We run a group of nurseries and want a child-like robot on wheels, with a head, arms and a tablet, that talks, sings and leads light exercise with children of three to six. Staff are always in the room, but none of them are technicians.

1. Volume: 20 robots a year.
2. Cost: parts and bought-in work under €20,000 a robot, and one-off tooling under €15,000 in all.
3. Size: with its arms down, at most 950 mm tall, on a base at most 520 mm across. At most 25 kg, so that two people can lift it.
4. Gestures: it turns, nods and tilts its head, bows by 20 degrees, and waves. Each arm reaches 400 mm from the shoulder.
5. Tablet: our software runs on an open-frame 8 inch unit, 128 x 172 x 6.8 mm, 270 g, 12 to 36 V. It must turn and tilt toward children who sit or stand, and take a finger's press of 1 N.
6. It holds a toy of 0.2 kg.
7. Driving: 0.5 m/s on level indoor floors, and it never rolls over a stair edge. Near children it keeps to 0.2 m/s, and stops within 15 mm of touching one ahead or behind.
8. A child may lean on its head with 100 N, straight down, while it stands upright.
9. Moving gaps within a child's reach stay under 4 mm or over 10 mm.
10. One stop control cuts all motion, even with one failed contact. Song and screen carry on.
11. Two hours' use at 120 W. Our chargers suit 25.2 V lithium packs and have a 5.5 x 2.1 mm plug.
12. Spilt drinks must not reach the electronics.

The maker will be a small robot builder with a general machine shop and an electronics bench, and the usual outside suppliers of castings, mouldings, printed parts, sheet work, circuit boards, finishing and catalogue components.

**Design reasoning**

**What a room of small children asks**

Three cases size the machine: an arm held straight out with the tablet, a child's 100 N on the head, and a touch or a stair edge while it drives. I aim for 830 mm height and 20 kg. Of that, about 6.9 kg lies above the waist, including 1.6 kg for the arm with the tablet. These masses are estimates until one is weighed.

**The tablet takes the place of a hand**

A tablet in the chest would be simple, but it faces one way at one height. A tablet held in a gripper can be dropped. So it is screwed to the left wrist, and only the right arm gets a hand. The tablet's centre lies 130 + 114 + 184 = 428 mm from the shoulder; the right fingertips reach 444 mm.

**Joints for an arm 55 mm thick**

With the left arm level, 1.6 kg centred about 0.2 m out and the 1 N press at 0.43 m ask 3.6 N m of the shoulder. Bus servos would be cheapest, but they are rated at 1.5 N m. Spur gears also have play: one degree moves the tablet 7.5 mm.

I therefore build thirteen joints round strain-wave gear sets, frameless motors and crossed roller bearings, in only two sizes.

- Four large ones, 54 mm across, drive shoulder pitch and roll. The motor could give 0.1 x 100 x 0.75 = 7.5 N m; the gear limits the joint to 5 N m rated and 11 N m peak.
- Nine middle ones, 42 mm across, drive arm twist, elbow, wrist twist and neck. Each gives 0.032 x 100 x 0.75 = 2.4 N m. The elbow's worst pose is estimated at 2.1 N m, still to be tested.

Housings are turned in 6061, hubs and caps in 7075. Links and brackets are milled, mostly in 7075.

Bus servos do suit both wrist bends and the thumb. The tablet asks an estimated 1.1 N m of the wrist. A tolerance ring there slips at 3 N m, or about 16 N at the tablet's centre, so a slap loads the servo's gears with no more than that. The thumb's 1 N m gives 12 N at 80 mm, against a toy's weight of 2 N.

**A waist that bows**

Bowed by 25 degrees, the upper body asks 6.9 x 9.81 x 0.19 x sin 25° = 5.4 N m. Arms held ahead add 3.0 x 9.81 x 0.2 = 5.9 N m. Two large arm joints would give 10 N m, which isn't enough. A geared motor with a brake gives 4 N m, and a 20:60 toothed belt makes that 12 N m. The chest swings on a stainless shaft, whose 12 mm ends run in two 6001 bearings, and a steel sleeve on each side meets the column's horns at both ends of travel.

Column and ribs are bent from 5052, which takes an inner radius of one thickness. Flat plates are 6061.

**Standing on castors, driving on springs**

Two fixed wheels and a front castor would leave the centre of mass only 15 mm ahead of the rear support line: 196 N x 0.015 m = 3 N m would tip it. Fixed wheels among four castors could hang free on an uneven floor.

So the robot stands on four rigid castors, and both 100 mm wheels trail on one sprung frame. Two springs of 63 N, 58 mm from the pivot, press the wheels down with 2 x 63 x 58/100 = 73 N; the frame's weight brings that to about 92 N. Two wheel motors of 2 N m push with 80 N, as far as the treads grip. The wheels also turn the body, so no turret is needed.

**Touches and stair edges**

Three base panels form one hoop on six rubber bobbins, with six switches behind it. At 0.2 m/s the switch and the drive's reaction take about 3.5 mm. Braking at an estimated 2.8 m/s² takes 0.2²/5.6 = 7 mm. The hoop has an estimated 11.6 mm of travel ahead and behind. Six floor sensors look outward, ahead of each castor and wheel.

**A head that may be leaned on**

Looking up by 35 degrees, the crown lies 97 mm behind the nod axis, so 100 N makes 9.7 N m. The joint's peak is 4.8 N m. Nod and tilt therefore end on metal stops. The load passes from the hair's four props through skull and face into an 8 mm milled frame. Its stress is estimated at 168 MPa with the head back, in 6061-T6, still to be tested. A knit gaiter closes the neck. The sleeve below it ends 1.5 mm above the body shells, round a rim that rises from them. A plain hole round the sleeve would leave a ring 5 mm wide, which could trap a finger and would let drinks in.

**Forty-one nylon pieces without a mould**

The robot has forty-one different nylon pieces. Even at €3,000 a mould they would cost €123,000, over eight times the tooling aim. They are sintered in PA12, most of them painted. Walls are mostly 2 mm on the arms and 2.5 mm on the body. Printing also allows bosses, lips and screw wells in one piece. Shoulder caps, elbow covers, forearm covers and cuffs are the same for both arms.

**Wires inside the arm**

A loom outside the arm would snag and trap fingers. Each strain-wave joint instead has a steel tube of 4.4 mm bore through its middle. One chain of fine-stranded wires carries power and bus, and twists over the tube's length, 49 mm in a middle joint. At the wrist's bend it passes beside the servo, under the cuff, and flexes there. Cables pass the waist in a loop round its shaft and snap into a bar above it.

**Building and opening it**

Base, deck and column come first, then chest, skirt, arms, vest and head. The joints are built and tested on the bench. Cameras and microphones are plugged together in the hair before it is lowered on. The scanner is plugged in before the deck covers it. The battery and base ring go in last.

To change the battery, six screws come out from below and its lead is unplugged through the left hatch. The belt comes off through a hatch as well, because its large pulley has no flanges.

**Check against the brief**

1. Volume: met. No piece needs a mould or die of its own.
2. Cost: not costed; quotes must show the €20,000 a robot and the €15,000 of tooling before release. Printed shells, two joint sizes, shared arm covers and three bus servos serve it.
3. Size: met, at 830 of 950 mm tall with the arms down and 460 of 520 mm across the base. Mass: 20 of 25 kg estimated, to be weighed.
4. Gestures: angles and reach met; the waist is to be tested. A full bow with both arms ahead and a toy in hand would ask about its rated 12 N m, so the controller bars bows with both arms held ahead. The head turns 70 degrees each way, tilts 20 each way, and nods 35 up and 20 down; the bow is 25 degrees against 20, and the arm's twist of 80 each way waves. Reach is 428 mm to the tablet's centre and 444 mm to the fingertips, against 400 mm.
5. Tablet: its fit isn't shown. The pocket has 0.4 mm play across and none in depth, but sintering scatters by about 0.5 mm over 172 mm, so it must be larger, with foam behind the tablet. Elbow, wrist bend and twist aim it. The elbow's thin torque margin is to be tested.
6. Toy: met by force; grip on smooth toys is to be tested.
7. Speed: the drives are set for 0.5 m/s. The 0.2 m/s near children isn't shown; the controller must hold it, also backward, beyond the scanner's 240 degrees. Touch: missed in part; the base hoop stops it in a calculated 10.5 mm, still to be tested, but no switch feels a hand or tablet held out beyond the hoop, nor the head, which a full bow takes about 60 mm past it. Whenever it drives or turns, the controller must hold all three within the hoop's outline, in a pose to be worked out together with the elbow's earlier stop, which lets the arm fold less. Stair edge: missed; stopping takes an estimated 54 mm, and the sensors see 57 mm ahead, which leaves only 3 mm. Sensors of longer range must look over the hoop from the skirt, at a place and angle to be worked out.
8. Leaning: not shown. The frame's 168 MPa is under its yield of 240 MPa, but gimbal, neck bracket and props must be worked out too, then tested.
9. Gaps: missed. The waist keeps 2 to 3 mm, the neck's foot 1.5 mm, and the head 12 mm at each single end of travel. With nod and tilt both at their ends it would close to as little as 4 or 5 mm, so the controller bars those corners. The elbow's gap closes, as does the upper arm's on the vest, and only a torque limit guards them. The thumb's closes on the fingers, as a grip must; whether that is allowed has to be asked of the buyer. Stops must end elbow, shoulder roll, nod and tilt while more than 10 mm is open, at angles to be worked out; the controller keeps forearms, hand and tablet as far from the body.
10. Stop: missed in part. Two contacts feed two relays in series, so either cuts every drive, and computer and tablet stay on; but a held-out arm still sinks. The circuit is to be tested. Shoulders, arm twists and elbows need spring-applied brakes, which lengthen the joints and must slip when staff push an arm off a child; what neck, wrists and thumb hold unpowered is to be tested.
11. Running time: met by calculation; 25.2 V x 12 Ah = 302 Wh against 240 Wh. Worn to 80%, the pack holds 242 Wh and must be replaced. The socket fits the plug; the buyer must say whether the chargers give the 29.4 V of a full pack.
12. Spills: missed. Roofs under the waist's gap keep drips off the two boards in the base, which stand 7 mm above the deck. In front and behind, drips leave the ball's edge 118 mm from the waist's axis, so 140 mm ahead of the robot's middle and 96 mm behind it. The scanner lies there, 125 to 175 mm ahead, and so does the battery's end, which reaches 108 mm behind. The deck is therefore closed over both. The scanner's head passes it through a 44 mm hole under a bonded cap, which stays above the scanner's view, and its cable through a grommet of 24 mm bore beside that. The cable crosses the drips and would lead them to its plugs, so putty must close the grommet round it, and it must fall away from the computer. At the neck's foot, above the shoulders' boards, the rim stands 3.5 mm high and reaches 2 mm up into the sleeve. The rear skirt's air slots, above the main switch, are 3.5 mm high; each has a hood that reaches 6 mm out, with a lip that hangs 2 mm down before the slot. Drinks still get into the chest: the body shells' seam is open by 0.6 mm at the neckline, and what runs down under collar and vest, 0.5 mm off the shells, reaches the shells' openings of 100 x 59 mm before the chest's board and speaker. Waterproof film must be stuck over seam and openings before collar and vest go on. The tablet's bezel and the rear skirt's switch, socket and stop button need seals too. A cup of water over head, tablet, waist and back must then show whether this is enough, and what the neck's knit lets through.

Two weaknesses remain. Backward, 196 x 0.159 less the wheels' 92 x 0.144 leaves 18 N m, so about 22 N at the crown starts to lift the front castors. Forward, 196 x 0.124 less 92 x 0.139 leaves only 11.5 N m, or 14 N at the crown, and a full bow with both arms ahead would use up nearly all of it, so the controller bars bows with both arms held ahead. A full bow with the arms down still takes 5.4 N m, and leaves 6 N m, or about 8 N at the crown. Both arms ahead without a bow take 5.9 N m, and leave 5.6 N m, or about 7 N at the crown. Braking adds 20 x 2.8 = 56 N at the height of the centre of mass; its moment must be worked out against the 11.5 N m, and if it lifts the rear castors, the braking must be eased and point 7's stopping distances, which then grow, worked out anew. The arms have no brakes, so after a full stop a held-out arm sinks slowly. Staff in the room can't be relied on to prevent either. Against tipping, the base must be wider and heavier, within 520 mm and 25 kg, with its wheels pressed down by 92 x 25/20 = 115 N so that it brakes as hard. At those limits the castors stand 30 mm farther out, and 245 x 0.154 less 115 x 0.169 leaves 18 N m forward, or 22 N at the crown; the push test must show whether that is enough.

None of these changes is in the model below yet. Its release waits for them, for a push test and for every test named above.

design.py (build123d, millimetres) builds the pieces and their assembly, and ends with product, the parts list, where each made piece names the folder of its shop programs. Part 1 of 5:

FILE: design.py
"""Front is -y, and its own left is +x."""

import math
from bisect import bisect
from collections import defaultdict, namedtuple
from functools import cache
from itertools import accumulate
from types import SimpleNamespace

from build123d import *


# ---------------------------------------------------------------- axes and pose

WHEEL_D, WHEEL_W, TRACK = 100, 24, 340
WAIST = Vector(0, -22, 332)
SHOULDER_X, SHOULDER_Z = 121, 553
UPPER_ARM, FOREARM = 130, 114
NECK_Z, NOD_AHEAD = 670, 6  # where the neck's roll axis crosses its yaw axis, and how far before that it nods
THUMB, THUMB_TAIL = Vector(30, 0, -90), 27  # the thumb's axis, from the wrist, and how far its servo's tail points below the palm's level

Pose = namedtuple("Pose", "pitch roll twist elbow bend turn")
ARM_POSE = {"left": Pose(37, 20, 25, 105, 36, 37), "right": Pose(-15, 28, -16, 25, 14, 12)}
HEAD_YAW, HEAD_ROLL = 4, -4
ELBOW_RANGE, BEND_RANGE, THUMB_RANGE, THUMB_OPEN = (0, 115), (-50, 50), (0, 60), 22  # at 0 the thumb meets the fingers
WAIST_RANGE, NOD_RANGE, TILT_RANGE = (-10, 25), (-20, 35), (-20, 20)
SIDE, LINKS = {"left": 1, "right": -1}, ("shoulder", "upper arm", "elbow", "forearm", "cuff", "hand")

# ---------------------------------------------------------------- skin

WALL, ARM_WALL, SEAM, GAP = 2.5, 2, 0.6, 1

# Base ring, as (radius, height): bumper band, step, upper band, and the floor of the scanner's slot.
RING_R, RING_Z, RING_TOP, RING_LIP_R = 230, 20, 127, 184
RING = [(224, RING_Z), (RING_R, 30), (RING_R, 76), (222, 87), (214, 124), (RING_LIP_R, RING_TOP)]
RING_ROUNDS = [12, 3, 1.5, 3]
REAR_PANEL = 53  # half the angle that the rear panels of ring and skirt take

# Skirt, as (radius, height above the waist's centre) about an axis that leans forward.
SKIRT_LEAN, HEM_Z, BALL_R, BALL_GAP, BALL_LOW = 7, 145, 119, 3, 316
SKIRT = [(217, -222), (214, -187), (204, -122), (189, -62), (179, -32), (161, 6), (148, 23), (134, 33), (122, 36), (110, 35)]
APRON = [(193, -62), (183, -32), (165, 7), (150, 25), (134, 34), (122, 35), (110, 33)]
APRON_AT, APRON_R, APRON_TILT, APRON_BEVEL = Vector(0, -102, 352), 109, 35, 28
HATCH_Y, HATCH_Z, HATCH_W, HATCH_H, HATCH_LEDGE, HATCH_NOTCH = -37, 270, 204, 180, 7, (-54, -40)
HATCH_AIM_Z = 220  # the hatches' edges run toward this height in the middle of the skirt
SKIRT_SEAM = 1.4  # in front, where it takes up what the column's bent pieces scatter

# Lofted bodies, as rows of (z, front y, back y, half width, fullness, y of the widest line).
TORSO = [(372, -130, 80, 110, 2, -22), (410, -117, 75, 104, 2, -18), (455, -105, 71, 95, 2.2, -10), (505, -98, 71, 84, 2.4, -8), (540, -89, 71, 81, 2.6, -8),
         (562, -74, 69, 80, 2.7, -8), (580, -58, 63, 77, 2.7, -8), (590, -46, 54, 63, 2.4, -5), (598.5, -33, 36, 34, 2, 0)]
VEST = [(446, -111, 75, 101, 2.2, -10), (470, -106, 74, 96, 2.25, -10), (505, -101, 74, 87.5, 2.4, -8), (540, -92, 74, 84, 2.6, -8),
        (562, -78, 72, 83, 2.7, -8), (584, -60, 67, 81, 2.7, -8), (598, -48, 61, 71, 2.5, -4), (612, -36, 52, 54, 2.2, 2)]
VEST_HEM = [(0, 453), (28, 453.5), (52, 457), (76, 464), (104, 472)]  # (x, z)
COLLAR_EDGE = [(0, 539), (30, 543), (56, 552), (76, 566), (92, 586)]  # (x, z)
COLLAR_STEP, VEST_SPLIT = 1.2, -4
NECKLINE = (-72, 46, 61)  # front y, back y, half width
THROAT_Z, THROAT_R = 570, 66  # an arc takes the knife edge off the neckline in front
RIM_Z, RIM_TILT, RIM_FALL = 599.5, 10, 22  # the collar's rim: its height at the shoulders, its rise to the nape, and its fall outward
CHEST_LENS_Z, CHEST_LENS_D = 555, 19
NECK_D, NECK_LOW, NECK_TOP = 66, 600, 636
NECK_RIM_D, NECK_RIM_TOP = 59, 602  # a rim on the body shells, inside the sleeve's foot, keeps drinks out

# The head's rows are measured from the neck's pivot.
SKULL = [(-48, -56, 20, 24, 2, -20), (-41, -74, 42, 45, 2, -16), (-29, -87, 60, 63, 2.1, -12), (-11, -95, 74, 76, 2.3, -8), (10, -99, 83, 82, 2.5, -6),
         (35, -98, 87, 83, 2.6, -6), (65, -97, 87, 82, 2.5, -6), (92, -92, 81, 76, 2.3, -6), (114, -82, 70, 65, 2.2, -6)]
FACE_CREASE, HAIR_CREASE, SKULL_SPLIT = 9, 5, -2
CROWN = (65, 95, -126, 108, 104)  # the hair's dome: height of its equator, rise, front y, back y, half width
BOB = [(-20, -44, 94, 88, 2.8, 6), (-7, -54, 100, 100, 2.8, 6), (12, -61, 105, 108, 2.8, 6), (35, -63, 109, 111, 2.7, 6), (62, -63, 110, 111, 2.5, 6),
       (78, -58, 106, 107, 2.3, 6), (92, -48, 96, 93, 2.1, 6)]
BRIM = [(0, 110), (40, 110), (68, 108), (86, 102), (98, 88), (108, 58)]  # (x, z) of the fringe's underside at BRIM_Y
BRIM_Y, BRIM_SLOPE = -100, 26
EYE_X, EYE_Y, EYE_Z, EYE_TOE, IRIS_D, PUPIL_D = 45, -76, 29, 21, 35, 15
BOSS_R, BOSS_Z, BOSS_Y = 28, 106, -110
WINDOW, WINDOW_ROUNDS, WINDOW_LEAN, HOOD = [(18, 111), (15.5, 138), (0, 148)], [10, 7, 6], 41, 3  # (x, z) of the camera window's corners
THERMO_D, THERMO_Z = 15, 99

# Joint barrels, as (radius, half length, fullness), and the half width of the part that lies between the cheeks.
SHOULDER_BALL, SHOULDER_BAND, SHOULDER_CAP_R = (35, 42, 2.4), 22, 21.5
SHOULDER_ROOT = [(-34, 38), (-26, 38), (-12, 36.5), (4, 32)]  # (x from the shoulder, radius about the pitch axis)
ELBOW_BALL, WRIST_BALL, TONGUE = (28, 36, 2.4), (20, 34, 3.6), 19.2
TWIST_SEAM = 93  # below the shoulder
UPPER = [(-TWIST_SEAM, -27.5, 27.5, 27.5, 2, 0), (-70, -29, 29, 28, 2, 0), (-48, -30.5, 30.5, 28.5, 2.05, 0), (-30, -32, 32, 28.5, 2.1, 0), (-14, -33, 33, 26, 2.1, 0)]
COLLAR_R = 27.5
FORE = [(-104, -16.5, 16.5, 22, 3.5, 0), (-96, -18.5, 18.5, 23, 3.2, 0), (-89, -22.5, 22.5, 25.5, 2.7, 0), (-80, -26, 26, 27, 2.3, 0), (-55, -27, 27, 27.5, 2.2, 0),
        (-25, -27, 27, 28, 2.2, 0), (-4, -23, 23, 27, 2.1, 0)]
CUFF = [(-65, -28, 28, 34, 2.7, 0), (-61, -30, 30, 36, 2.7, 0), (-45, -31, 31, 37, 2.7, 0), (-28, -30, 30, 36, 2.7, 0), (-21, -26, 26, 32, 2.7, 0)]
EARS = [(-28, -16.5, 16.5, 31, 3.5, 0), (-18, -17, 17, 31.5, 3.5, 0), (-5, -19, 19, 32, 3.5, 0), (4, -19, 19, 31.5, 3.5, 0), (12, -15, 15, 29.5, 3.5, 0), (17, -9, 9, 25.5, 3.5, 0), (19, -4, 4, 21.5, 3.5, 0)]

# The gripper's rows run from the wrist, with x in place of y; the thumb is on +x.
HAND = [(-200, 5, 22, 12, 2.6, 14), (-196, -6, 27, 17, 2.8, 11), (-187, -15, 25, 20, 3, 4), (-176, -21, 14, 21, 3.2, -4), (-160, -25, 7, 22, 3.4, -9), (-145, -27, 7, 23, 3.4, -10),
        (-130, -29, 11, 24, 3.4, -9), (-118, -30, 21, 25, 3.4, -5), (-104, -31, 27, 25, 3.4, -2), (-66, -31, 29, 25, 3.4, -1)]
THUMB_ROWS = [(-174, 46, 55, 10, 2.6, 50), (-169, 41, 58, 14, 3, 50), (-158, 43, 61, 16, 3.4, 52), (-145, 44, 62, 17, 3.4, 53), (-125, 39, 58, 17, 3.4, 49),
              (-106, 31, 52, 17, 3.4, 42), (-90, 26, 46, 16, 3.4, 36)]
THUMB_R, THUMB_RING_R, THUMB_SEAM = 17.5, 13.5, [(50, -169), (54, -156), (54, -143), (49, -125), (42, -108)]  # (x, z)
HAND_SEAM_X, HAND_SEAM_END, HAND_NOTCHES, NOTCH = -23, -156, (-82, -148), (2, 3)  # the outline of the hand's back, and the heights of its notches

POST = [(-165, 17, 29, 18, 2.6, 23), (-135, -4, 29, 26, 2.8, 14), (-105, -22, 28, 29, 3, 3), (-85, -24, 25, 29, 3, 0), (-66, -24, 24, 29, 3, 0)]  # the tablet's post
POST_SEAM_X = 17
TABLET_W, TABLET_H, TABLET_LOW, TABLET_Y = 136, 192, 88, 37  # its lower edge and its face, from the wrist
SCREEN_W, SCREEN_H, BEZEL_T, TRAY_T, BEZEL_LIP = 122, 162, 8, 4, 1.2

# ---------------------------------------------------------------- the inside

PITCH = {2: 0.4, 2.5: 0.45, 3: 0.5, 4: 0.7, 5: 0.8, 8: 1, 16: 1}
CLEAR = {2: 2.4, 2.5: 2.9, 3: 3.4, 4: 4.5, 5: 5.5}
PILOT = {2.2: 1.7, 2.9: 2.3}  # for thread-forming screws in nylon
SINK = 2.24  # the head of an ISO 10642 screw, in thread diameters
CLINCH = {3: (4.2, 6.3, 1.5), 4: (5.4, 7.9, 2)}  # self-clinching nuts: shank, body, height
BEARINGS = {"MR128": (8, 12, 3.5), "6803": (17, 26, 5), "6001": (12, 28, 8), "CRBT205": (20, 31, 5), "CRBT305": (30, 41, 5)}
LEAD_IN, FIT, PRINT_PLAY, DOWEL_D, PIN_D, CORNER_R = 0.4, 0.04, 0.3, 2, 4, 6.5
BOND = 0.03  # the play of a bonded seat
SEATS = {name: outside - (0.02 if outside > 18 else 0.015) for name, (_, outside, _) in BEARINGS.items()}  # N7

# Base.
BASE_Z, BASE_T, BASE_R, DECK_T, DECK_R, POST_H = 77, 4, 212, 3, 200, 65
BASE_TOP = BASE_Z + BASE_T
DECK_Z = BASE_TOP + POST_H
DECK_TOP = DECK_Z + DECK_T
POSTS = [(s * 90, WAIST.Y + y) for s in (1, -1) for y in (-80, 0, 80)]
MOTOR_X, MOTOR_D, MOTOR_L, MOTOR_PCD, MOTOR_PILOT, AXLE_D = 122, 42, 92, 35, 22, 8
# It stands on four rigid castors. Both wheels trail on one sprung frame, which presses them down with 92 N, whatever the load and the pose.
SWING_Y, SWING_Z, SWING_D, ARM_T, ARM_ENDS, SET_SCREW_X = -100, 30, 12, 26, (22, 11), 9
SWING_PIN_R, SWING_PIN_D, SWING_HOLE_D, SWING_HOLE_TURN = 30, 6, 9.6, -0.9  # a pin in a wider hole ends the travel: 4.4 up and 7.6 down
SPRING_Y, SPRING_D, SPRING_WIRE, SPRING_COILS, SPRING_FREE, SPRING_L = -42, 12, 1.4, 10, 55, 36  # 3.3 N/mm, and 63 N as fitted
PIVOT_T, PIVOT_ARCH, PIVOT_ARCH_Z, PIVOT_LEG, PIVOT_SCREW, PIVOT_PIN, PIVOT_PIN_DEPTH, BUSH = 14, 36, 58, 20, 32, 23, 5, (14, 20, 1)
HUB_PCD, HUB_PILOT, HUB_FLANGE, AXLE_KEY = 32, 20, 44, (3, 14)
HOOD_R, HOOD_LIFT, HOOD_HALF, HOOD_WALL, HOOD_FOOT, HOOD_SCREWS = 53, 4.5, 17, 2, 4, [(28, 20), (28, -20)]
CASTERS, CASTER_D, CASTER_TRAIL, CASTER_PLATE, CASTER_SCREWS = [(62, -157), (-62, -157), (46, 162), (-46, 162)], 50, 18, (42, 42, 2.5), 32
BATTERY, BATTERY_Y, TRAY_W, STRAP_W = (148, 180, 54), 18, 120, 44
STRAP_SCREWS, TRAY_SCREWS, PAD, PAD_GAP = [(i * 89, j * 12) for i in (1, -1) for j in (1, -1)], [(84, 77), (-84, 77)], (70, 40, 3), 2
SCANNER_Y, SCANNER_SCREWS = -150, [(20, 20), (-20, -20)]
CLIFFS, CLIFF_R, CLIFF_TILT = (25, 75, 158), 203, 15  # on each side, a floor sensor looks down and outward, clear of the ring's lip, ahead of each castor and wheel
BUMPERS, BUMPER_R, SENSOR_SCREWS = (10, 60, 140), 200, [(0, 7), (0, -7)]
PLUNGER_GAP, RING_TRAVEL = 0.5, 12  # from any side the ring switches within 2 mm and 40 N; from 0.2 m/s, the limit near people, the robot brakes in 7 mm
PLUNGER_TIP = RING_R - WALL - PLUNGER_GAP - BUMPER_R
BOBBINS, BOBBIN_R, BOBBIN_H, BOBBIN_STUD, RING_RIBS = (40, 110, 134), 192, 25, 10, (22, 66, 118, 168)
RING_TIE_R, RING_TIE_SIDE, RING_TIE_Z, RING_TIE_T = 218, 13, 37, 4
RING_LAP_GAP = (BASE_Z - 4, BASE_TOP + 9)  # the lips behind the ring's seams are open here for the base plate's edge
SKIRT_FEET, FOOT_R = (12, 47, 119, 155), 177
RING_LUG_Z, RING_LUG_T = BASE_TOP + BOBBIN_H, 4
LOOM_X, LOOM_FRONT, LOOM_REAR, LOOM_D, UNDER_Z = 128, -84, 76, 28, BASE_Z - 6
BASE_LOOM_HOLES = [(-LOOM_X, LOOM_FRONT), (-LOOM_X, LOOM_REAR)]
DECK_LOOM_HOLES = BASE_LOOM_HOLES + [(LOOM_X, LOOM_REAR), (46, -146)]  # the last one is for the scanner's cable
CLIPS = [(x, y) for y in (LOOM_FRONT, LOOM_REAR) for x in (-70, 70)]
COMPUTER, COMPUTER_Y, COMPUTER_SCREWS = (112, 116, 46), -40, 95
PORTS, PORT_Z, PLUG_L = {"head": -4.5, "chest camera": 9, "sound": 22.5}, 166, 29  # on the computer's back
SIDE_PORT_Z = 180
LOOM_BAR_Z, LOOM_BAR_T, LOOM_Y, LOOM_BAR_SCREWS = 381, 7, 4, (10, 20)
RISERS = {"supply": (-25, 6), "bus": (-19, 3), **{name: (x, d) for (name, x), d in zip(PORTS.items(), (1.6, 2.5, 3))}}  # x and diameter of the cables that pass the waist

# Boards: width, length, and the pitch of their four screws.
BOARD_T, STANDOFF_H = 1.6, 10
POWER_BOARD, BASE_BOARD, CHEST_BOARD, EYE_BOARD = (70, 144, 61, 135), (66, 116, 57, 107), (84, 58, 75, 49), (30, 56)
BOARD_X, BOARD_BACK, CHEST_BOARD_RISE, PLUG_H = 142, 54, 16, 8

# Where the keyed sockets stand on each board.
POWER_PLUGS = {"battery": (-16, 60), "charger": (-3, 67), "switch": (29, 8), "stop": (22, -4), "relays": (21, -16), "chest": (-22, 47), "base": (-20, 35.5), "computer": (28, -34), "fan": (28, -45)}
BASE_PLUGS = {"right wheel": (-14, -42), "waist": (-14, -14), "supply": (-16, 14), "left wheel": (-14, 42), "relays": (9, 42), "computer": (24, -8), "chest": (22, 14),
              "left bumper": (24, -34), "right bumper": (2, -32), "rear bumper": (24, 34), "left side floor": (10, -42),
              "right side floor": (-15, -53), "right front floor": (0, -53), "left front floor": (15, -53), "right rear floor": (-2, 53), "left rear floor": (13, 53)}
CHEST_PLUGS = {"right arm": (-23, 19), "neck": (0, 19), "left arm": (23, 19), "supply": (-24, -19), "bus": (-8, -20), "sound": (8, -20), "speaker": (24, -20), "eyes": (34, 2)}
EYE_PLUGS = {"in": (0, -12), "out": (0, 12)}

# Column and waist.
COLUMN_X, COLUMN_T, COLUMN_W, COLUMN_KNEE, COLUMN_FOOT = 72, 3, 184, 235, 100
BRACE_Y, BRACE_Z, BRACE_H, FLANGE_L, FLANGE_HOLE, SHEET = 84, 189, 72, 22, 13, 2
FAN, FAN_T, FAN_SCREWS = 60, 15, 50
RIB_Y, RIB_Z, RIB_X, RIB_W = 52, 209, 160, 18
HATCH_SCREWS, HATCH_GRIP = [(148, 5, 342), (197, 5, 200)], 3  # the faces on which the hatches are screwed
ROOF, ROOF_X, ROOF_T, ROOF_RIM, ROOF_SCREW_X = (70, 168), 117, 2, 5, 135
HORN_W, HORN_TOP, WAIST_PIN_R, WAIST_PIN_D = 11, 50, 45, 12  # from the waist's axis
BELT_PITCH, BELT_W, BELT_T, BELT_X, BELT_CENTRES, TEETH = 5, 15, 2, 85, 94.6, (20, 60)  # HTD 400-5M-15
WAIST_MOTOR_D, WAIST_MOTOR_L, WAIST_MOTOR_PCD, WAIST_MOTOR_PILOT = 60, 85, 48, 30
HIP_D, HIP_PILOT, HIP_PCD, SHAFT_D, SHAFT_PCD, SHAFT_FLANGE, SHAFT_STEP, SHAFT_END, KEY = 56, 34, 46, 12, 23, 32, 15, 110, (4, 20)
STOP_TILT, STOP_AT, SWITCH_AT, JACK_AT = 25, (0, 167, 300), (32, 194, 186), (-32, 194, 186)

# Chest and neck.
CHEST_X, CHEST_T, CHEST_TOP, PANEL_Y, PANEL_Z, PANEL_H = 47, 4, 584, 48, 475, 70
SPEAKER_D, SPEAKER_SCREWS, SPEAKER_DEPTH = 46, 42, 30
SHELL_SCREWS, VEST_SCREWS, COLLAR_SCREWS = [(-18, 492), (18, 492)], [(s * 70, z) for s in (1, -1) for z in (476, 507)], [(20, 562), (-20, 562)]
ARMHOLE_D, ARMHOLE_LIP = 78, 1.5
VEST_WINDOWS = {476: (-61, 35), 507: (-49, 28)}  # at each height of the vest's screws: the y at which the body shell's wall ends beside the boss, in front and behind
NECK_PLATE_Z, NECK_PLATE_T, NECK_PLATE_W, NECK_SCREWS_Y = 575, 8, 52, 20
NECK_FOOT_D, NECK_FOOT_T, NECK_STEM_W, SLEEVE_SCREWS, SLEEVE_TAB = 60, 5, 30, [(5, 26), (5, -26)], 10
CAMERA, CAMERA_T, CAMERA_SCREWS, LENS_D, CHEST_LENS_L = 24, 8, [(9, 9), (-9, -9)], 14, 23

# Head, from the neck's pivot.
FRAME_T, FRAME_W, FACE_SCREWS = 8, 38, [(s * x, z) for x, z in ((11, 37), (30, 76)) for s in (1, -1)]
GIMBAL_REACH, GIMBAL_T, GIMBAL_W, NOD_HORN, TILT_FINGER, TILT_FINGER_W, TILT_FINGER_IN = 29, 5, 20, (28, 8), (22, 28), 6, 5
# At each end of the nod and of the tilt, and at every yaw, the head's edge stays 12 from neck and collar, so it can't shear a finger.
# Where both are near their ends the gap is less: the controller keeps the head out of those corners, and the neck stays powered after a bump.
NECK_OPENING, SKULL_NAPE_Z, SKULL_NAPE_SLOPE = [(-60, -74, 98, 72, 2.4, 0), (0, -49, 56, 50, 2.4, 0)], -28, 28
HOOP_Z, HOOP_TILT, HOOP_R, HOOP_T, GAITER_T, GAITER_BAND = -15, 14, (64, 69), 3, 0.6, (-42, -36)
HAIR_PROPS, HAIR_PROP_X, NAPE = (-30, 25), 48, [(10, -20), (100, 0)]
CAPSULES, CAPSULE_D, CAPSULE_H = [(s * 36, y, z) for s in (1, -1) for y, z in ((-26, 146), (46, 138))], 8, 5
SKULL_SCREWS, HAIR_SCREWS, HAIR_SCREW_Y = [(s * x, z) for s in (1, -1) for x, z in ((73, 22), (64, 92))], [(24, 30), (-24, 30)], 88
FRINGE_SCREWS, FRINGE_SCREW_Y, MIC_AT = [(45, 120), (-45, 120)], -50, (0, 10, 127)
CAMERA_SEAT_Y, WIDE_LENS_Z, WIDE_LENS_L, WIDE_VIEW, EYE_SCREWS, EYE_DEPTH, MIC_SCREWS = -72, 124, 14, 120, [(0, 24.5), (0, -24.5)], 16, [(0, 20), (0, -20)]

# Joints. A frameless motor drives a strain wave gear, whose hub runs in a crossed roller bearing. These three have their catalogue sizes:
# CSF-8 and CSF-11 component sets with a rigid wave generator, ILM 25x04 and 38x06 motors, and CRBT bearings.
Gear = namedtuple("Gear", "size d cup_d length width pcd m boss_d boss_t boss_pcd boss_m")
Motor = namedtuple("Motor", "d length bore rotor_d rotor_bore rotor_l")
GEAR_8, GEAR_11, RATIO = Gear(8, 30, 20.8, 12.5, 4.5, 25.5, 2, 12.3, 2.7, 9.2, 2), Gear(11, 40, 28.4, 14.5, 5, 35, 2.5, 17.8, 2.5, 12, 3), 100
MOTOR_25, MOTOR_38 = Motor(25, 10.8, 15.6, 14.8, 11.6, 6.3), Motor(38, 15.3, 24, 23.2, 18, 8.1)
ROTOR_BEARING, SHAFT_BORE, TUBE_D, TUBE_WALL, MAGNET = "MR128", 6, 5, 0.3, (8, 1.5)
PILOT_H, PIN_DEPTH, CAP_SUNK, CUP_CHAMFER, LEAD_HOLE_D = 2, 4, 0.5, 1.5, 3.5
JOINT_BOARD_D, JOINT_BOARD_T, JOINT_BOARD_FLAT, JOINT_BOARD_BORE, JOINT_BOARD_SCREWS, JOINT_BOARD_GAP = 29.4, 1, 11.7, 5.6, [(11, 0), (-11, 0)], 2
ONWARD_Y = -8  # where the onward lead is soldered into the joint's board; its socket looks out over the flat, on +y


def joint_sizes(name, gear, motor, roller, d, pcd, m, cup_d, cap_t, hub_l, flange_t, out_pcd, pilot, rated, peak):
    """With the heights of a joint's faces, which count from its output's face. It is screwed on by its flange, and its motor's cup is the pilot."""
    j = SimpleNamespace(**locals())
    j.race = -CAP_SUNK - cap_t
    j.shoulder = j.race - BEARINGS[roller][2]
    j.boss = 1 - hub_l
    j.spline = j.boss - gear.length
    j.plate = j.spline - gear.width
    j.split = j.plate - 1
    j.mount = j.split - flange_t
    j.stator = j.plate - 2 * gear.m - 0.7
    j.floor = j.stator - motor.length
    j.back = j.floor - BEARINGS[ROTOR_BEARING][2]
    j.board = j.back - JOINT_BOARD_GAP
    j.lead = (0, -motor.bore / 2 - 1.5)
    return j


BIG = joint_sizes("Large", GEAR_11, MOTOR_38, "CRBT305", d=54, pcd=47, m=3, cup_d=41, cap_t=3, hub_l=10.5, flange_t=6, out_pcd=23, pilot=10, rated=5, peak=11)
MID = joint_sizes("Middle", GEAR_8, MOTOR_25, "CRBT205", d=42, pcd=36, m=2.5, cup_d=30, cap_t=2.5, hub_l=9, flange_t=5, out_pcd=15, pilot=8, rated=2.4, peak=4.8)

# The bus servo of wrists and thumb, an STS3250: its axis is z, with a horn at each end, and its tail lies on +y.
SERVO_W, SERVO_NOSE, SERVO_TAIL, SERVO_HALF, SERVO_RIDGE = 24.7, 10.1, 35.1, 14.5, (14, 3)
SERVO_SCREWS, SERVO_SOCKETS, HORN_D, HORN_PCD, HORN_FACE, HORN_T = [(s * 10.25, y) for y in (29, 8.3) for s in (1, -1)], [(5.2, 14.5), (-5.2, 14.5)], 20, 14, 18.6, 2.5

# A bracket's foot is screwed to one output, and its ring holds the next joint across it. A link's cheek is screwed to one output, and its foot carries the next joint.
# A span is from the middle of a joint to its cheek.
FOOT_T, RING_T, BRACKET_W, WIRE_HOLE_D, CHEEK_W, WIRE_SLOT = 4, 5, 30, 7.5, 20, 5
SHOULDER_REACH, ELBOW_REACH, ROLL_SPAN, SPAN = SHOULDER_X - CHEST_X - CHEST_T + BIG.mount, 36, SHOULDER_BAND + 0.5, TONGUE + 0.8
UPPER_HUB_D, UPPER_T, UPPER_FOOT, UPPER_STEP, UPPER_RIB, DOME_SCREWS = 39, 4.5, 5, (-37, -42), (18, 25), [(15.5, 0), (-15.5, 0)]
FOREARM_HUB_D, FOREARM_T, FOREARM_STEP, FOREARM_RIB, FORK_W, FORK_ENDS = 24, 4, (-31, -36), (16, 22), 27, (-73, -88.5)
COVER_SCREWS, FOREARM_BOSSES, UPPER_BOSSES, CUFF_BOSSES = (-46, -60), [(19, -34), (19, -76)], [(s * 23, z) for z in (-48, -75) for s in (1, -1)], [(23, -31), (25, -56)]
WRIST_BOARD, WRIST_BOARD_Z, WRIST_BOARD_GAP, WRIST_BOARD_SCREWS = (36, 30), -57.5, 4, [(6, 11), (-6, -11)]
WRIST_PLUGS = {"in": (-7.5, 10.5), "out": (7.5, -10.5), "servo": (-13.5, -5)}
CUFF_REACH, CUFF_FOOT, CUFF_T, IDLER_T, IDLER_W, IDLER_SCREWS, BEND_PIN_R = 42, 6, 5, 3, 23, 15, 15
CLUTCH_BORE, CLUTCH_EYE_D = HORN_D + 2, 26  # a tolerance ring slips at 3 N m, so that a push or slap on tablet or hand doesn't reach the servo's gears
FLANGE_D, FLANGE_H, FLANGE_SCREW = 26, 11, 6
POST_SCREWS, BEZEL_SCREWS, TABLET_PORT = [(s * 13, y) for s in (1, -1) for y in (-82, -56)], (112, 182), -69
TABLET = (128, 172)


# ---------------------------------------------------------------- shapes that many pieces use

CUT, KEEP = Mode.SUBTRACT, Mode.INTERSECT
X, Y, Z = Vector(1, 0, 0), Vector(0, 1, 0), Vector(0, 0, 1)
FAR = 900


def rod(d, a, b):
    """A round bar from point a to point b."""
    a, b = Vector(a), Vector(b)
    return Solid.make_cylinder(d / 2, (b - a).length, Plane(a, z_dir=b - a))


def slab(x=(-FAR, FAR), y=(-FAR, FAR), z=(-FAR, FAR)):
    """All that lies within the given spans."""
    spans = [sorted(s) for s in (x, y, z)]
    return Solid.make_box(*(b - a for a, b in spans), Plane([a for a, _ in spans]))


def spun(face, axis=Axis.Z, start=90):
    """A face turned all round; start puts the surface's own seam out of the way."""
    return Solid.revolve(face, 360, axis).rotate(axis, start)


def turned(points):
    """A body about z from its (radius, z) corners."""
    return spun(Face(Wire.make_polygon([(r, 0, z) for r, z in points])))


def closed(*runs):
    """A face from runs of points: each run is a spline (a line, if of two points), and lines join the runs."""
    edges = []
    for run, following in zip(runs, (*runs[1:], runs[0])):
        if len(run) > 1:
            edges.append(Edge.make_spline([Vector(p) for p in run]) if len(run) > 2 else Edge.make_line(*run))
        if (Vector(run[-1]) - Vector(following[0])).length > 1e-6:
            edges.append(Edge.make_line(run[-1], following[0]))
    return Face(Wire(edges))


def round_ended(a, b):
    """The face within two circles and their outer tangents; each is (x, y, radius)."""
    (p, r), (q, s) = ((Vector(x, y), radius) for x, y, radius in (a, b))
    way = (q - p).normalized()
    sides = [way.rotate(Axis.Z, k * math.degrees(math.acos((r - s) / (q - p).length))) for k in (1, -1)]
    return Face(Wire([Edge.make_three_point_arc(p + sides[0] * r, p - way * r, p + sides[1] * r), Edge.make_line(p + sides[1] * r, q + sides[1] * s),
                      Edge.make_three_point_arc(q + sides[1] * s, q + way * s, q + sides[0] * s), Edge.make_line(q + sides[0] * s, p + sides[0] * r)]))


def xz(points, y=0):
    return [(x, y, z) for x, z in points]


def both_ways(points):
    """A run of (x, z) from the middle outward, completed to the other side."""
    return [(-x, z) for x, z in points[:0:-1]] + list(points)


def circle_of(d, count=4, first=45):
    return [(d / 2 * math.cos(a), d / 2 * math.sin(a)) for a in (math.radians(first + 360 * k / count) for k in range(count))]


def section(z, front, back, half, n, mid, crease):
    """A level outline: n = 2 is an ellipse, 3 is full. Its two sides meet at the front at twice the crease's angle."""
    lean, fine = math.tan(math.radians(crease)) * half, []
    for t in (k * math.pi / 400 for k in range(401)):
        across, along = abs(math.sin(t)) ** (2 / n), abs(math.cos(t)) ** (2 / n)
        fine.append(Vector(half * across, mid + along * (front - mid + lean * across if t < math.pi / 2 else back - mid), z))
    run = [0, *accumulate((b - a).length for a, b in zip(fine, fine[1:]))]
    spots = [(bisect(run, s := run[-1] * k / 12) - 1, s) for k in range(1, 12)]
    points = [Vector(0, front, z), *(fine[i] + (fine[i + 1] - fine[i]) * ((s - run[i]) / (run[i + 1] - run[i])) for i, s in spots), Vector(0, back, z)]
    ways = [Vector(half, lean, 0).normalized() * (run[-1] / 12), -X * (run[-1] / 12)]
    side = Edge.make_spline(points, ways, parameters=list(range(13)), scale=False)
    return Wire([side, side.mirror(Plane.YZ)])


def even(rows, count=18):
    """Rows at even steps, on curves that pass through the given ones and never overshoot them."""
    steps = [math.hypot(b[0] - a[0], max(abs(v - u) for u, v in zip(a[1:4], b[1:4]))) for a, b in zip(rows, rows[1:])]
    rates = [[(v - u) / h for u, v in zip(a, b)] for a, b, h in zip(rows, rows[1:], steps)]
    slopes = [rates[0], *([2 * p * q / (p + q) if p * q > 0 else 0 for p, q in zip(a, b)] for a, b in zip(rates, rates[1:])), rates[-1]]
    out = []
    for i in range(count):
        s, k = i * sum(steps) / (count - 1), 0
        while k < len(steps) - 1 and s > steps[k]:
            s, k = s - steps[k], k + 1
        t, h = s / steps[k], steps[k]
        out.append([(1 + 2 * t) * (1 - t) ** 2 * a + t * (1 - t) ** 2 * h * p + t * t * (3 - 2 * t) * b + t * t * (t - 1) * h * q for a, b, p, q in zip(rows[k], rows[k + 1], slopes[k], slopes[k + 1])])
    return out


def lofted(rows, wall=0, crease=0, past=(0, 0)):
    """A smooth body along z through the rows; with a wall, the room inside it. past lengthens its lower and upper end."""
    rows, moved = even(rows), []
    for k, (z, front, back, half, n, mid) in enumerate(rows):
        a, b = rows[max(k - 1, 0)], rows[min(k + 1, len(rows) - 1)]
        flares = [way * (b[i] - a[i]) / (b[0] - a[0]) for i, way in ((1, -1), (2, 1), (3, 1))]
        rise = wall * math.sin(math.atan(sum(flares) / 3))
        inward = [wall * math.hypot(1, f) - rise * f for f in flares]
        moved.append([z + rise, front + inward[0], back - inward[1], half - inward[2], n, mid])
    moved[0][0] -= past[0]
    moved[-1][0] += past[1]
    return Solid.make_loft([section(*row, crease) for row in moved])


def barrel(sizes, axis, wall=0):
    """A joint's rounded barrel about the x or y axis."""
    r, half, n = sizes[0] - wall, sizes[1] - wall, sizes[2]
    turns = [math.radians(a) for a in (0, 6, 20, 40, 62, 80, 100, 118, 140, 160, 174, 180)]
    points = [Vector(r * round(abs(math.sin(t)), 9) ** (2 / n), 0, -half * math.copysign(abs(math.cos(t)) ** (2 / n), math.cos(t))) for t in turns]
    ball = spun(Face(Wire([Edge.make_spline(points, [X, -X]), Edge.make_line(points[-1], points[0])])), start=0)
    return Plane((0, 0, 0), x_dir=-Z, z_dir=axis).location * ball


def facing(at, way, x=None):
    """The place whose z points that way."""
    way = Vector(way)
    return Plane(Vector(at), x_dir=x or (X if abs(way.X) < 0.5 else Y), z_dir=way).location


def spots(place, points):
    return [place * Pos(*p) for p in points]


def grid(a, b):
    return [(i * a / 2, j * b / 2) for i in (1, -1) for j in (1, -1)]


def bearing_of(angle, r, z=0):
    """A place at r from the upright axis, so many degrees round from the front; its x points outward."""
    return Rot(0, 0, angle - 90) * Pos(r, 0, z)


def holes(places, d, depth, sink=0, recess=None):
    """Holes down from each place, with a countersink of that diameter or a (diameter, depth) recess."""
    r = d / 2
    mouth = [(sink / 2, 0), (r, r - sink / 2)] if sink else [(recess[0] / 2, 0), (recess[0] / 2, -recess[1]), (r, -recess[1])] if recess else [(r, 0)]
    add([place * turned([(0, 0), *mouth, (r, -depth), (0, -depth)]) for place in places], mode=CUT)


def tapped(places, m, depth):
    """Blind tapped holes: the thread, and the tap drill three pitches deeper."""
    core, low = (m - PITCH[m]) / 2, depth + 3 * PITCH[m]
    add([place * turned([(0, 0), (m / 2, 0), (m / 2, -depth), (core, -depth), (core, -low), (0, -low - core * math.tan(math.radians(20)))]) for place in places], mode=CUT)


def drilled(places, d, depth):
    """Blind holes, which end in the drill's point."""
    add([place * turned([(0, 0), (d / 2, 0), (d / 2, -depth), (0, -depth - 0.3 * d)]) for place in places], mode=CUT)


def sunk(places, m, depth):
    holes(places, CLEAR[m], depth, sink=SINK * m)


def screw_ways(places, size, grip):
    """In printed shells: from each place on the joint face, the screw's hole through the grip and the well for its head."""
    add([place * turned([(0, -1), (size / 2 + 0.25, -1), (size / 2 + 0.25, grip), (size + 0.3, grip), (size + 0.3, 150), (0, 150)]) for place in places], mode=CUT)


def pilots(places, size, depth):
    holes(places, PILOT[size], depth)


def pegs(places, d, low, high):
    return [place * rod(d, Z * low, Z * high) for place in places]


def strip(path, t, width):
    """A bent strip along a middle line of (x, z), with inner radii of one thickness."""
    points, sides = [Vector(x, -width / 2, z) for x, z in path], []
    ways = [(b - a).normalized() for a, b in zip(points, points[1:])]
    for side in (1, -1):
        out = [way.cross(Y) * (side * t / 2) for way in ways]
        sides.append([points[0] + out[0], *(p + a + b for p, a, b in zip(points[1:-1], out, out[1:])), points[-1] + out[-1]])
    face = Face(Wire.make_polygon(sides[0] + sides[1][::-1]))
    for k in range(1, len(points) - 1):
        inner, outer = sorted((side[k] for side in sides), key=lambda p: (p - points[k]).dot(ways[k - 1] - ways[k]))
        for corner, r in ((inner, t), (outer, 2 * t)):
            face = face.fillet_2d(r, [face.vertices().sort_by_distance(corner)[0]])
    return Solid.extrude(face, Y * width)


def lap(body, zone, other):
    """The lip behind a seam: it grows from the wall within the zone, and passes under the other shell."""
    return ((body(WALL / 2) & zone) - body(2 * WALL)) - (other - body(WALL + 0.4))


# ---------------------------------------------------------------- the outer bodies, from which the shells are cut

SKIRT_FRAME = Pos(WAIST) * Rot(SKIRT_LEAN, 0, 0)


def inside_of(points, wall):
    """A run of (radius, z) that rises, moved inward by the wall."""
    near = [(points[max(k - 1, 0)], points[min(k + 1, len(points) - 1)]) for k in range(len(points))]
    ways = [Vector(a[1] - b[1], b[0] - a[0]).normalized() * wall for a, b in near]
    return [(r + way.X, z + way.Y) for (r, z), way in zip(points, ways)]


def bell(points, wall=0):
    run = inside_of(points, wall)
    return SKIRT_FRAME * spun(closed(xz(run), xz([(0, run[-1][1]), (0, run[0][1])])))


@cache
def skirt_body(wall=0):
    return bell(SKIRT, wall)


@cache
def apron_body():
    flare = math.tan(math.radians(APRON_BEVEL))
    cone = Pos(APRON_AT) * Rot(APRON_TILT, 0, 0) * turned([(0, -30), (APRON_R + 30 * flare, -30), (APRON_R - 90 * flare, 90), (0, 90)])
    return bell(APRON) & cone & slab(y=(-FAR, WAIST.Y - 30))


@cache
def hatch_rim(side):
    """Points round the hatch, on the skin. From the side it is an oval."""
    lines = [Axis((side * FAR, HATCH_Y + y * HATCH_W, HATCH_Z + z * HATCH_H), X * -side) for y, z in circle_of(1, 48, -90)]
    return [skirt_body().find_intersection_points(line)[0][0] for line in lines]


def hatch_cone(side, less=0):
    """It meets the skin squarely all round the hatch's rim, so that neither hatch nor skirt ends in a feather edge."""
    apex, rim = Vector(0, HATCH_Y, HATCH_AIM_Z), hatch_rim(side)
    inward = [(p - apex).cross(b - a).normalized() * side for a, p, b in zip([rim[-1], *rim], rim, [*rim[1:], rim[0]])]
    rays = [p + way * less - apex for p, way in zip(rim, inward)]
    ends = [Edge.make_spline([apex + ray * (x / abs(ray.X)) for ray in rays], periodic=True, parameters=list(range(len(rays) + 1))) for x in (80, 240)]
    return Solid.make_loft([Wire([end]) for end in ends], ruled=True)


@cache
def ring_body(wall=0):
    run = inside_of(RING, wall)
    with BuildSketch(Plane.XZ) as profile:
        Polygon((0, RING_Z - wall), (run[0][0] - wall / 2, RING_Z - wall), *run[1:], (0, run[-1][1]), align=None)
        for (r, z), radius in zip(run[1:], RING_ROUNDS):
            fillet(profile.vertices().sort_by_distance((r, z, 0))[0], radius)
    return spun(profile.sketch.face())


@cache
def torso_body(wall=0):
    ball = Pos(WAIST) * Rot(0, 0, 90) * Solid.make_sphere(BALL_R - wall, angle1=-20, angle2=60)
    return ball + lofted(TORSO, wall)


def over_collar_edge(lift=0):
    left, right = xz(COLLAR_EDGE, -150), xz([(-x, z) for x, z in COLLAR_EDGE[::-1]], -150)
    return Pos(0, 0, lift) * Solid.extrude(closed(right, left, xz([(COLLAR_EDGE[-1][0], FAR), (-COLLAR_EDGE[-1][0], FAR)], -150)), Y * 300)


def armholes(d):
    return rod(d, (-FAR, 0, SHOULDER_Z), (FAR, 0, SHOULDER_Z))


@cache
def vest_shell():
    hem = Solid.extrude(closed(xz(both_ways(VEST_HEM), -150), xz([(VEST_HEM[-1][0], 0), (-VEST_HEM[-1][0], 0)], -150)), Y * 300)
    return lofted(VEST) - hem - over_collar_edge(-SEAM) - slab(z=(COLLAR_EDGE[-1][1], FAR)) - armholes(ARMHOLE_D)


@cache
def skull_body(wall=0):
    return lofted(SKULL, wall, FACE_CREASE, past=(0, 2 * abs(wall)))


def crown_body(wall=0):
    z, rise, front, back, half = CROWN
    turns = [math.radians(a) for a in (-8, 5, 18, 31, 44, 56, 67, 77, 86)]
    rows = [(z + (rise - wall) * math.sin(t), (front + wall) * math.cos(t), (back - wall) * math.cos(t), (half - wall) * math.cos(t), 2, 0) for t in turns]
    return lofted(rows, crease=HAIR_CREASE)


def over_brim(lift=0):
    way = Vector(0, 1, -math.tan(math.radians(BRIM_SLOPE)))
    arch = closed(xz(both_ways(BRIM), BRIM_Y), xz([(BRIM[-1][0], 400), (-BRIM[-1][0], 400)], BRIM_Y))
    return Pos(way * -50 + Z * lift) * Solid.extrude(arch, way * 300)


@cache
def boss_body():
    """The cameras' boss: a round lobe on the forehead, and a hood round the window that leans back with the fringe."""
    with BuildPart() as boss:
        with BuildSketch(Plane((0, BOSS_Y, BOSS_Z), x_dir=X, z_dir=-Y).rotated((-4, 0, 0))):
            Circle(BOSS_R)
        extrude(amount=-30)
        fillet(boss.edges().filter_by(GeomType.CIRCLE).sort_by(Axis.Y)[0], 6)
        add(window_prism(HOOD) & slab(y=(BOSS_Y + 2, 0)))
    return boss.part - window_front()


def window_prism(more=0):
    """The gabled outline of the camera window, drawn through the forehead."""
    with BuildPart() as prism:
        with BuildSketch(Plane.XZ.offset(60)) as outline:
            Polygon(*WINDOW, *((-x, z) for x, z in WINDOW[-2::-1]), align=None)
            for (x, z), radius in zip(WINDOW, WINDOW_ROUNDS):
                fillet([v for v in outline.vertices() if math.hypot(abs(v.X) - x, v.Y - z) < 0.01], radius)
            if more:
                offset(amount=more)
        extrude(amount=90)
    return prism.part


def window_front(back=0):
    """All that lies before the slanted face of the camera window."""
    return Pos(0, BOSS_Y + back, WINDOW[0][1] - 1.5) * Rot(-WINDOW_LEAN, 0, 0) * slab(y=(-FAR, 0))


@cache
def hair_body():
    face_width = SKULL[5][3] + SEAM
    bob = lofted(BOB) - slab((-face_width, face_width), (-FAR, SKULL_SPLIT))
    return (crown_body() & over_brim()) + bob + boss_body()


def eye_frame(side):
    """Its z looks out of the eye, from the rim of the iris."""
    return Pos(side * EYE_X, EYE_Y, EYE_Z) * Rot(0, 0, side * EYE_TOE) * Rot(90, 0, 0)


def eye_socket(side):
    with BuildPart() as socket:
        for z, w, h in ((0, IRIS_D + 1, IRIS_D + 2), (22, IRIS_D + 20, IRIS_D + 27)):
            with BuildSketch(Plane.XY.offset(z)):
                Ellipse(w / 2, h / 2)
        loft()
    return eye_frame(side) * socket.part


@cache
def root_body(wall=0):
    """The shoulder's root, which turns against the side of the vest."""
    run = [(x, 0, -(r - wall)) for x, r in SHOULDER_ROOT]
    return spun(closed(run, [(run[-1][0], 0, 0), (run[0][0], 0, 0)]), Axis.X, 0)


@cache
def shoulder_body():
    band, r = SHOULDER_BAND, SHOULDER_BALL[0] - 2
    return (barrel(SHOULDER_BALL, Y) & slab(y=(-band, band))) + root_body().cut(*(rod(2 * r, Y * s * band, Y * s * 60) for s in (1, -1)))


@cache
def upper_body(wall=0):
    return barrel(SHOULDER_BALL, Y, wall) + lofted(UPPER, wall, past=(wall, 0))


def elbow_cheeks(wall=0):
    """The room that the forearm's cheeks sweep on both sides of the elbow's tongue."""
    link = CHEEK_W / 2 + GAP + wall
    return [solid for s in (1, -1) for solid in (rod(2 * (ELBOW_BALL[0] - 1.5 + wall), X * s * (TONGUE - wall), X * s * 60),
                                                 Rot(-ELBOW_RANGE[1], 0, 0) * slab((s * (TONGUE - wall), s * 60), (-link, link), (-60, 0)))]


@cache
def elbow_body(wall=0):
    top = UPPER_ARM - TWIST_SEAM - SEAM + wall
    collar = Rot(0, 0, 90) * rod(2 * (COLLAR_R - wall), Z * 4, Z * top)
    return (barrel(ELBOW_BALL, X, wall) + collar).cut(*elbow_cheeks(wall))


@cache
def forearm_body(wall=0):
    tongue = Pos(0, 0, -FOREARM) * barrel(WRIST_BALL, X, wall)
    ears = [Pos(0, 0, -FOREARM) * rod(2 * (WRIST_BALL[0] + 0.5 + wall), X * s * (TONGUE - wall), X * s * 60) for s in (1, -1)]
    return (barrel(ELBOW_BALL, X, wall) + lofted(FORE, wall) + tongue).cut(*ears)


@cache
def cuff_body(wall=0):
    return lofted(CUFF, wall, past=(-wall / 2, -wall / 2)) + lofted(EARS, wall)


def finger_body(rows, wall=0, past=(0, 0)):
    return Rot(0, 0, -90) * lofted(rows, wall, past=past)


# ---------------------------------------------------------------- bought parts, drawn simply


def prism(af, low, high, sides=6):
    return Solid.extrude(Face(Wire.make_polygon([(x, y, low) for x, y in circle_of(af / math.cos(math.pi / sides), sides, 0)])), Z * (high - low))


def thread(m, a, b, male=False):
    return {"male": male, "d": m, "pitch": PITCH[m], "from": list(a), "to": list(b)}


def threads(points, m, start, end):
    return [thread(m, (x, y, start), (x, y, end)) for x, y in points]


SCREW_KINDS = {"Cap screw": "ISO4762 M", "Button screw": "ISO7380 M", "Sunk screw": "ISO10642 M", "Set screw": "ISO4026 M", "Tapping screw": "TAPPING "}


@cache
def make_screw(kind, d, length):
    r = d / 2
    head = {"Cap screw": [(r, 0), (cap := {2: 1.9, 2.5: 2.25, 3: 2.75, 4: 3.5, 5: 4.25}.get(d, 0), 0), (cap, 0.9 * d), (cap - 0.1 * d, d), (0, d)],
            "Button screw": [(r, 0), (0.95 * d, 0), (0.95 * d, 0.1 * d), (0.75 * d, 0.36 * d), (0.4 * d, 0.55 * d), (0, 0.55 * d)],
            "Sunk screw": [(r, r - SINK * r), (SINK * r, 0), (0, 0)],
            "Set screw": [(r, 0), (0, 0)],
            "Tapping screw": [(r, 0), (0.95 * d, 0), (0.95 * d, 0.45 * d), (0.62 * d, 0.83 * d), (0, 0.83 * d)]}[kind]
    tip = [(0.1 * d, -length), (r, 0.8 * d - length)] if kind == "Tapping screw" else [(0.38 * d, -length), (r, 0.12 * d - length)]
    top = head[-1][1]
    with BuildPart() as screw:
        add(turned([(0, -length), *tip, *head]))
        add(prism(0.5 * d if kind == "Set screw" else 0.62 * d, top - 0.42 * d, top), mode=CUT)
    return screw.part


def make_nut(m, af, height):
    with BuildPart() as nut:
        add(prism(af, 0, height))
        holes([Pos(0, 0, height)], m, height)
    return nut.part


def make_lock_nut(m, af, height, overall):
    with BuildPart() as nut:
        add([prism(af, 0, height), turned([(0, height), (0.47 * af, height), (0.4 * af, overall), (0, overall)])])
        holes([Pos(0, 0, overall)], m, overall)
    return nut.part


def make_grommet(t):
    r = LOOM_D / 2
    return turned([(r - 2, -1.5), (r + 1.5, -1.5), (r + 1.5, 0), (r, 0), (r, t), (r + 1.5, t), (r + 1.5, t + 1.5), (r - 2, t + 1.5)])


def make_cable_clip():
    """The cables pass along x."""
    with BuildPart() as clip:
        add([make_unit((14, 24, 1.5)), slab((-3, 3), (-11.5, 11.5), (0, 10.5))])
        add(slab(y=(-10, 10), z=(2.5, 9)), mode=CUT)
    return clip.part


def make_clinch_nut(m):
    shank, body, height = CLINCH[m]
    return turned([(m / 2, -0.9), (shank / 2, -0.9), (shank / 2, 0), (body / 2, 0), (body / 2, height), (m / 2, height)])


def make_standoff():
    return turned([(1.5, 0), (CLINCH[3][0] / 2, 0), (CLINCH[3][0] / 2, STANDOFF_H), (1.5, STANDOFF_H)])


def make_spacer(m, af, length):
    with BuildPart() as spacer:
        add(prism(af, 0, length))
        holes([Pos(0, 0, length), Rot(180, 0, 0)], m, 3 * m)
    return spacer.part


def make_bearing(name, ring):
    bore, outside, width = BEARINGS[name]
    race = round(bore + 0.32 * (outside - bore), 1) / 2
    if ring == "inner":
        return turned([(bore / 2, 0.3), (bore / 2 + 0.3, 0), (race, 0), (race, width), (bore / 2 + 0.3, width), (bore / 2, width - 0.3)])
    return turned([(race + 0.05, 0), (outside / 2 - 0.3, 0), (outside / 2, 0.3), (outside / 2, width - 0.3), (outside / 2 - 0.3, width), (race + 0.05, width)])


def make_dowel(d, length):
    return turned([(0, 0), (0.4 * d, 0), (d / 2, 0.15 * d), (d / 2, length - 0.15 * d), (0.4 * d, length), (0, length)])

def make_sleeve(bore, d, length):
    return turned([(bore / 2, 0), (d / 2, 0), (d / 2, length), (bore / 2, length)])


STOP_SLEEVE_L = COLUMN_X + COLUMN_T - CHEST_X - CHEST_T


def make_bush():
    """Its flange lies under z = 0."""
    (outside, flange, t), bore = BUSH, SWING_D + 0.05
    return turned([(bore / 2, -t), (flange / 2, -t), (flange / 2, 0), (outside / 2, 0), (outside / 2, PIVOT_T), (bore / 2, PIVOT_T)])


def make_circular_spline(j):
    """The three parts of a gear are drawn in the joint's frame, without their teeth."""
    g = j.gear
    with BuildPart() as spline:
        add(Pos(0, 0, j.plate) * make_sleeve(g.cup_d + 0.2, g.d, g.width))
        holes(spots(Pos(0, 0, j.spline), circle_of(g.pcd)), g.m + 0.2, g.width)
    return spline.part


def make_flexspline(j):
    g, wall = j.gear, 0.3
    diaphragm, rim = j.boss - 1.5, g.cup_d / 2
    with BuildPart() as cup:
        add(turned([(3, j.boss), (g.boss_d / 2, j.boss), (g.boss_d / 2, diaphragm), (rim, diaphragm), (rim, j.plate + 0.2), (rim - wall, j.plate + 0.2), (rim - wall, diaphragm - wall),
                    (g.boss_d / 2, diaphragm - wall), (g.boss_d / 2, j.boss - g.boss_t), (3, j.boss - g.boss_t)]))
        holes(spots(Pos(0, 0, j.boss), circle_of(g.boss_pcd, 6, 30)), g.boss_m + 0.2, g.boss_t)
    return cup.part


def make_wave_generator(j):
    """Its hub reaches back to the rotor's bearing."""
    (bore, _, width), rim = BEARINGS[ROTOR_BEARING], j.gear.cup_d / 2 - 0.35
    return turned([(bore / 2, j.stator + width), (ROTOR_SHOULDER, j.stator + width), (ROTOR_SHOULDER, j.plate + 0.3), (rim, j.plate + 0.3), (rim, j.spline), (bore / 2, j.spline)])


def rotor_ends(j):
    return [(j.stator + j.floor + s * j.motor.rotor_l) / 2 for s in (-1, 1)]


def make_stator(j):
    return Pos(0, 0, j.floor) * make_sleeve(j.motor.bore, j.motor.d, j.motor.length)


def make_rotor(j):
    return Pos(0, 0, rotor_ends(j)[0]) * make_sleeve(j.motor.rotor_bore, j.motor.rotor_d, j.motor.rotor_l)


def tube_length(j):
    return PILOT_H - j.board + JOINT_BOARD_T


def make_cable_tube(j):
    """It turns with the hub: it keeps the wires off the rotor, and takes the encoder's magnet back to the board."""
    return make_sleeve(TUBE_D - 2 * TUBE_WALL, TUBE_D - BOND, tube_length(j))


SERVO_THREAD, SERVO_SHAFT_D, SOCKET_DEPTH = 6, 6, 6


def make_servo_case():
    (ridge_w, ridge_h), half = SERVO_RIDGE, SERVO_HALF
    with BuildPart() as case:
        add(Pos(0, (SERVO_TAIL - SERVO_NOSE) / 2, -half) * make_unit((SERVO_W, SERVO_TAIL + SERVO_NOSE, 2 * half)))
        add([slab((-ridge_w / 2, ridge_w / 2), (start, SERVO_TAIL - 1), (0, s * (half + ridge_h))) for s, start in ((1, 13), (-1, 18))])
        add([slab((x - 4.95, x + 4.95), (y - 2.45, y + 2.45), (-half, SOCKET_DEPTH - half)) for x, y in SERVO_SOCKETS], mode=CUT)
        for face in (Pos(0, 0, half), Rot(0, 180, 0) * Pos(0, 0, half)):
            holes([face], SERVO_SHAFT_D + 0.1, 5)
            holes(spots(face, SERVO_SCREWS), 2, SERVO_THREAD)
    return case.part


def make_servo_horn():
    """With its stub of shaft. The far one turns freely."""
    under, stub = HORN_FACE - HORN_T, SERVO_SHAFT_D / 2
    with BuildPart() as horn:
        add(turned([(0, SERVO_HALF - 4.95), (stub, SERVO_HALF - 4.95), (stub, SERVO_HALF + 0.05), (4.5, SERVO_HALF + 0.05), (4.5, under), (HORN_D / 2, under), (HORN_D / 2, HORN_FACE),
                    (stub - FIT / 2, HORN_FACE), (stub - FIT / 2, HORN_FACE + PILOT_H - LEAD_IN), (stub - LEAD_IN, HORN_FACE + PILOT_H), (0, HORN_FACE + PILOT_H)]))
        holes(spots(Pos(0, 0, HORN_FACE), circle_of(HORN_PCD)), 3, HORN_T)
    return horn.part


def make_tolerance_ring():
    return make_sleeve(HORN_D, CLUTCH_BORE, CUFF_T)  # its waves are drawn as a ring, as fitted


def make_motor_case(d, length, pilot, pcd, m, shaft):
    """A gear motor, with its front face at z = 0 and its plug on the rear face."""
    with BuildPart() as case:
        add(turned([(0, -length), (d / 2 - 3, -length), (d / 2 - 3, 12 - length), (d / 2 - 1, 12 - length), (d / 2 - 1, -0.45 * length), (d / 2, -0.45 * length), (d / 2, 0),
                    (pilot / 2 - FIT / 2, 0), (pilot / 2 - FIT / 2, 2 - LEAD_IN), (pilot / 2 - LEAD_IN, 2), (shaft / 2 + 0.05, 2), (shaft / 2 + 0.05, -20), (0, -20)]))
        holes(spots(Pos(), circle_of(pcd)), m, 10)
    return case.part


def key_top(d, key):
    return d / 2 + 0.4 * key[0]


def make_motor_shaft(d, length, key):
    """It comes with its parallel key, which lies on +y."""
    with BuildPart() as shaft:
        add(rod(d, Z * -19.95, Z * length))
        with BuildSketch(Plane((0, 0, length - 3 - key[1] / 2), x_dir=Z, z_dir=Y)):
            SlotOverall(key[1], key[0])
        extrude(amount=key_top(d, key))
    return shaft.part


WHEEL_WEB = 8


def make_wheel():
    r = WHEEL_D / 2
    with BuildPart() as wheel:
        add(turned([(HUB_PILOT / 2, 0), (r, 0), (r, WHEEL_W), (r - 16, WHEEL_W), (r - 18, WHEEL_WEB), (HUB_PILOT / 2, WHEEL_WEB)]))
        fillet([e for e in wheel.edges().filter_by(GeomType.CIRCLE) if e.radius > r - 1], 5)
        holes(spots(Pos(0, 0, WHEEL_WEB), circle_of(HUB_PCD)), CLEAR[4], WHEEL_WEB)
    return wheel.part


CROWN_Z, CROWN_R = (58, 67), 17.5


def make_caster_mount():
    """It stands on the floor, as its fork does."""
    (low, high), plate = CROWN_Z, BASE_Z - CASTER_PLATE[2]
    with BuildPart() as mount:
        add([turned([(0, low - 3), (9, low - 3), (9, low), (6, low), (6, high), (CROWN_R, high), (CROWN_R, plate), (0, plate)]), Pos(0, 0, plate) * make_unit(CASTER_PLATE, corner=4)])
        holes(spots(Pos(0, 0, BASE_Z), grid(CASTER_SCREWS, CASTER_SCREWS)), CLEAR[4], CASTER_PLATE[2])
    return mount.part


def make_wheel_spring():
    return make_sleeve(SPRING_D - 2 * SPRING_WIRE, SPRING_D, SPRING_L)  # the coils are drawn as a tube


def make_caster_fork():
    hub, (low, high) = Vector(0, CASTER_TRAIL, CASTER_D / 2), CROWN_Z
    with BuildPart() as fork:
        for s in (1, -1):
            with BuildSketch(Plane.YZ.offset(s * 10)):
                Polygon((-12, low + 3), (hub.Y - 6, hub.Z - 4), (hub.Y + 7, hub.Z - 4), (12, low + 3), align=None)
            extrude(amount=s * 2)
        add(turned([(6.05, low + 0.05), (CROWN_R, low + 0.05), (CROWN_R, high - 0.05), (6.05, high - 0.05)]))
        add(rod(6, hub - X * 12, hub + X * 12))
    return fork.part


def make_caster_wheel():
    with BuildPart() as wheel:
        add(turned([(3.05, -9.9), (7, -9.9), (7, -8), (CASTER_D / 2, -8), (CASTER_D / 2, 8), (7, 8), (7, 9.9), (3.05, 9.9)]))
        fillet([e for e in wheel.edges().filter_by(GeomType.CIRCLE) if e.radius > 20], 4)
    return wheel.part


def make_unit(size, points=(), m=3, corner=2):
    """A boxed unit that stands on z = 0, with tapped holes in its underside."""
    with BuildPart() as unit:
        with BuildSketch():
            RectangleRounded(size[0], size[1], corner)
        extrude(amount=size[2])
        if points:
            holes(spots(Rot(180, 0, 0), [(x, -y) for x, y in points]), m, 7)
    return unit.part


def make_scanner():
    with BuildPart() as scanner:
        add(make_unit((50, 50, 42), SCANNER_SCREWS, corner=4))
        add(turned([(0, 42), (22, 42), (20, 66), (17, 69), (0, 69)]))
    return scanner.part


def make_cliff_sensor():
    with BuildPart() as sensor:
        add(make_unit((14, 30, 12), SENSOR_SCREWS))
        add(pegs([place * Rot(0, CLIFF_TILT, 0) for place in spots(Pos(0, 0, 12), [(0, 9), (0, -9)])], 8, -2, 3))
    return sensor.part
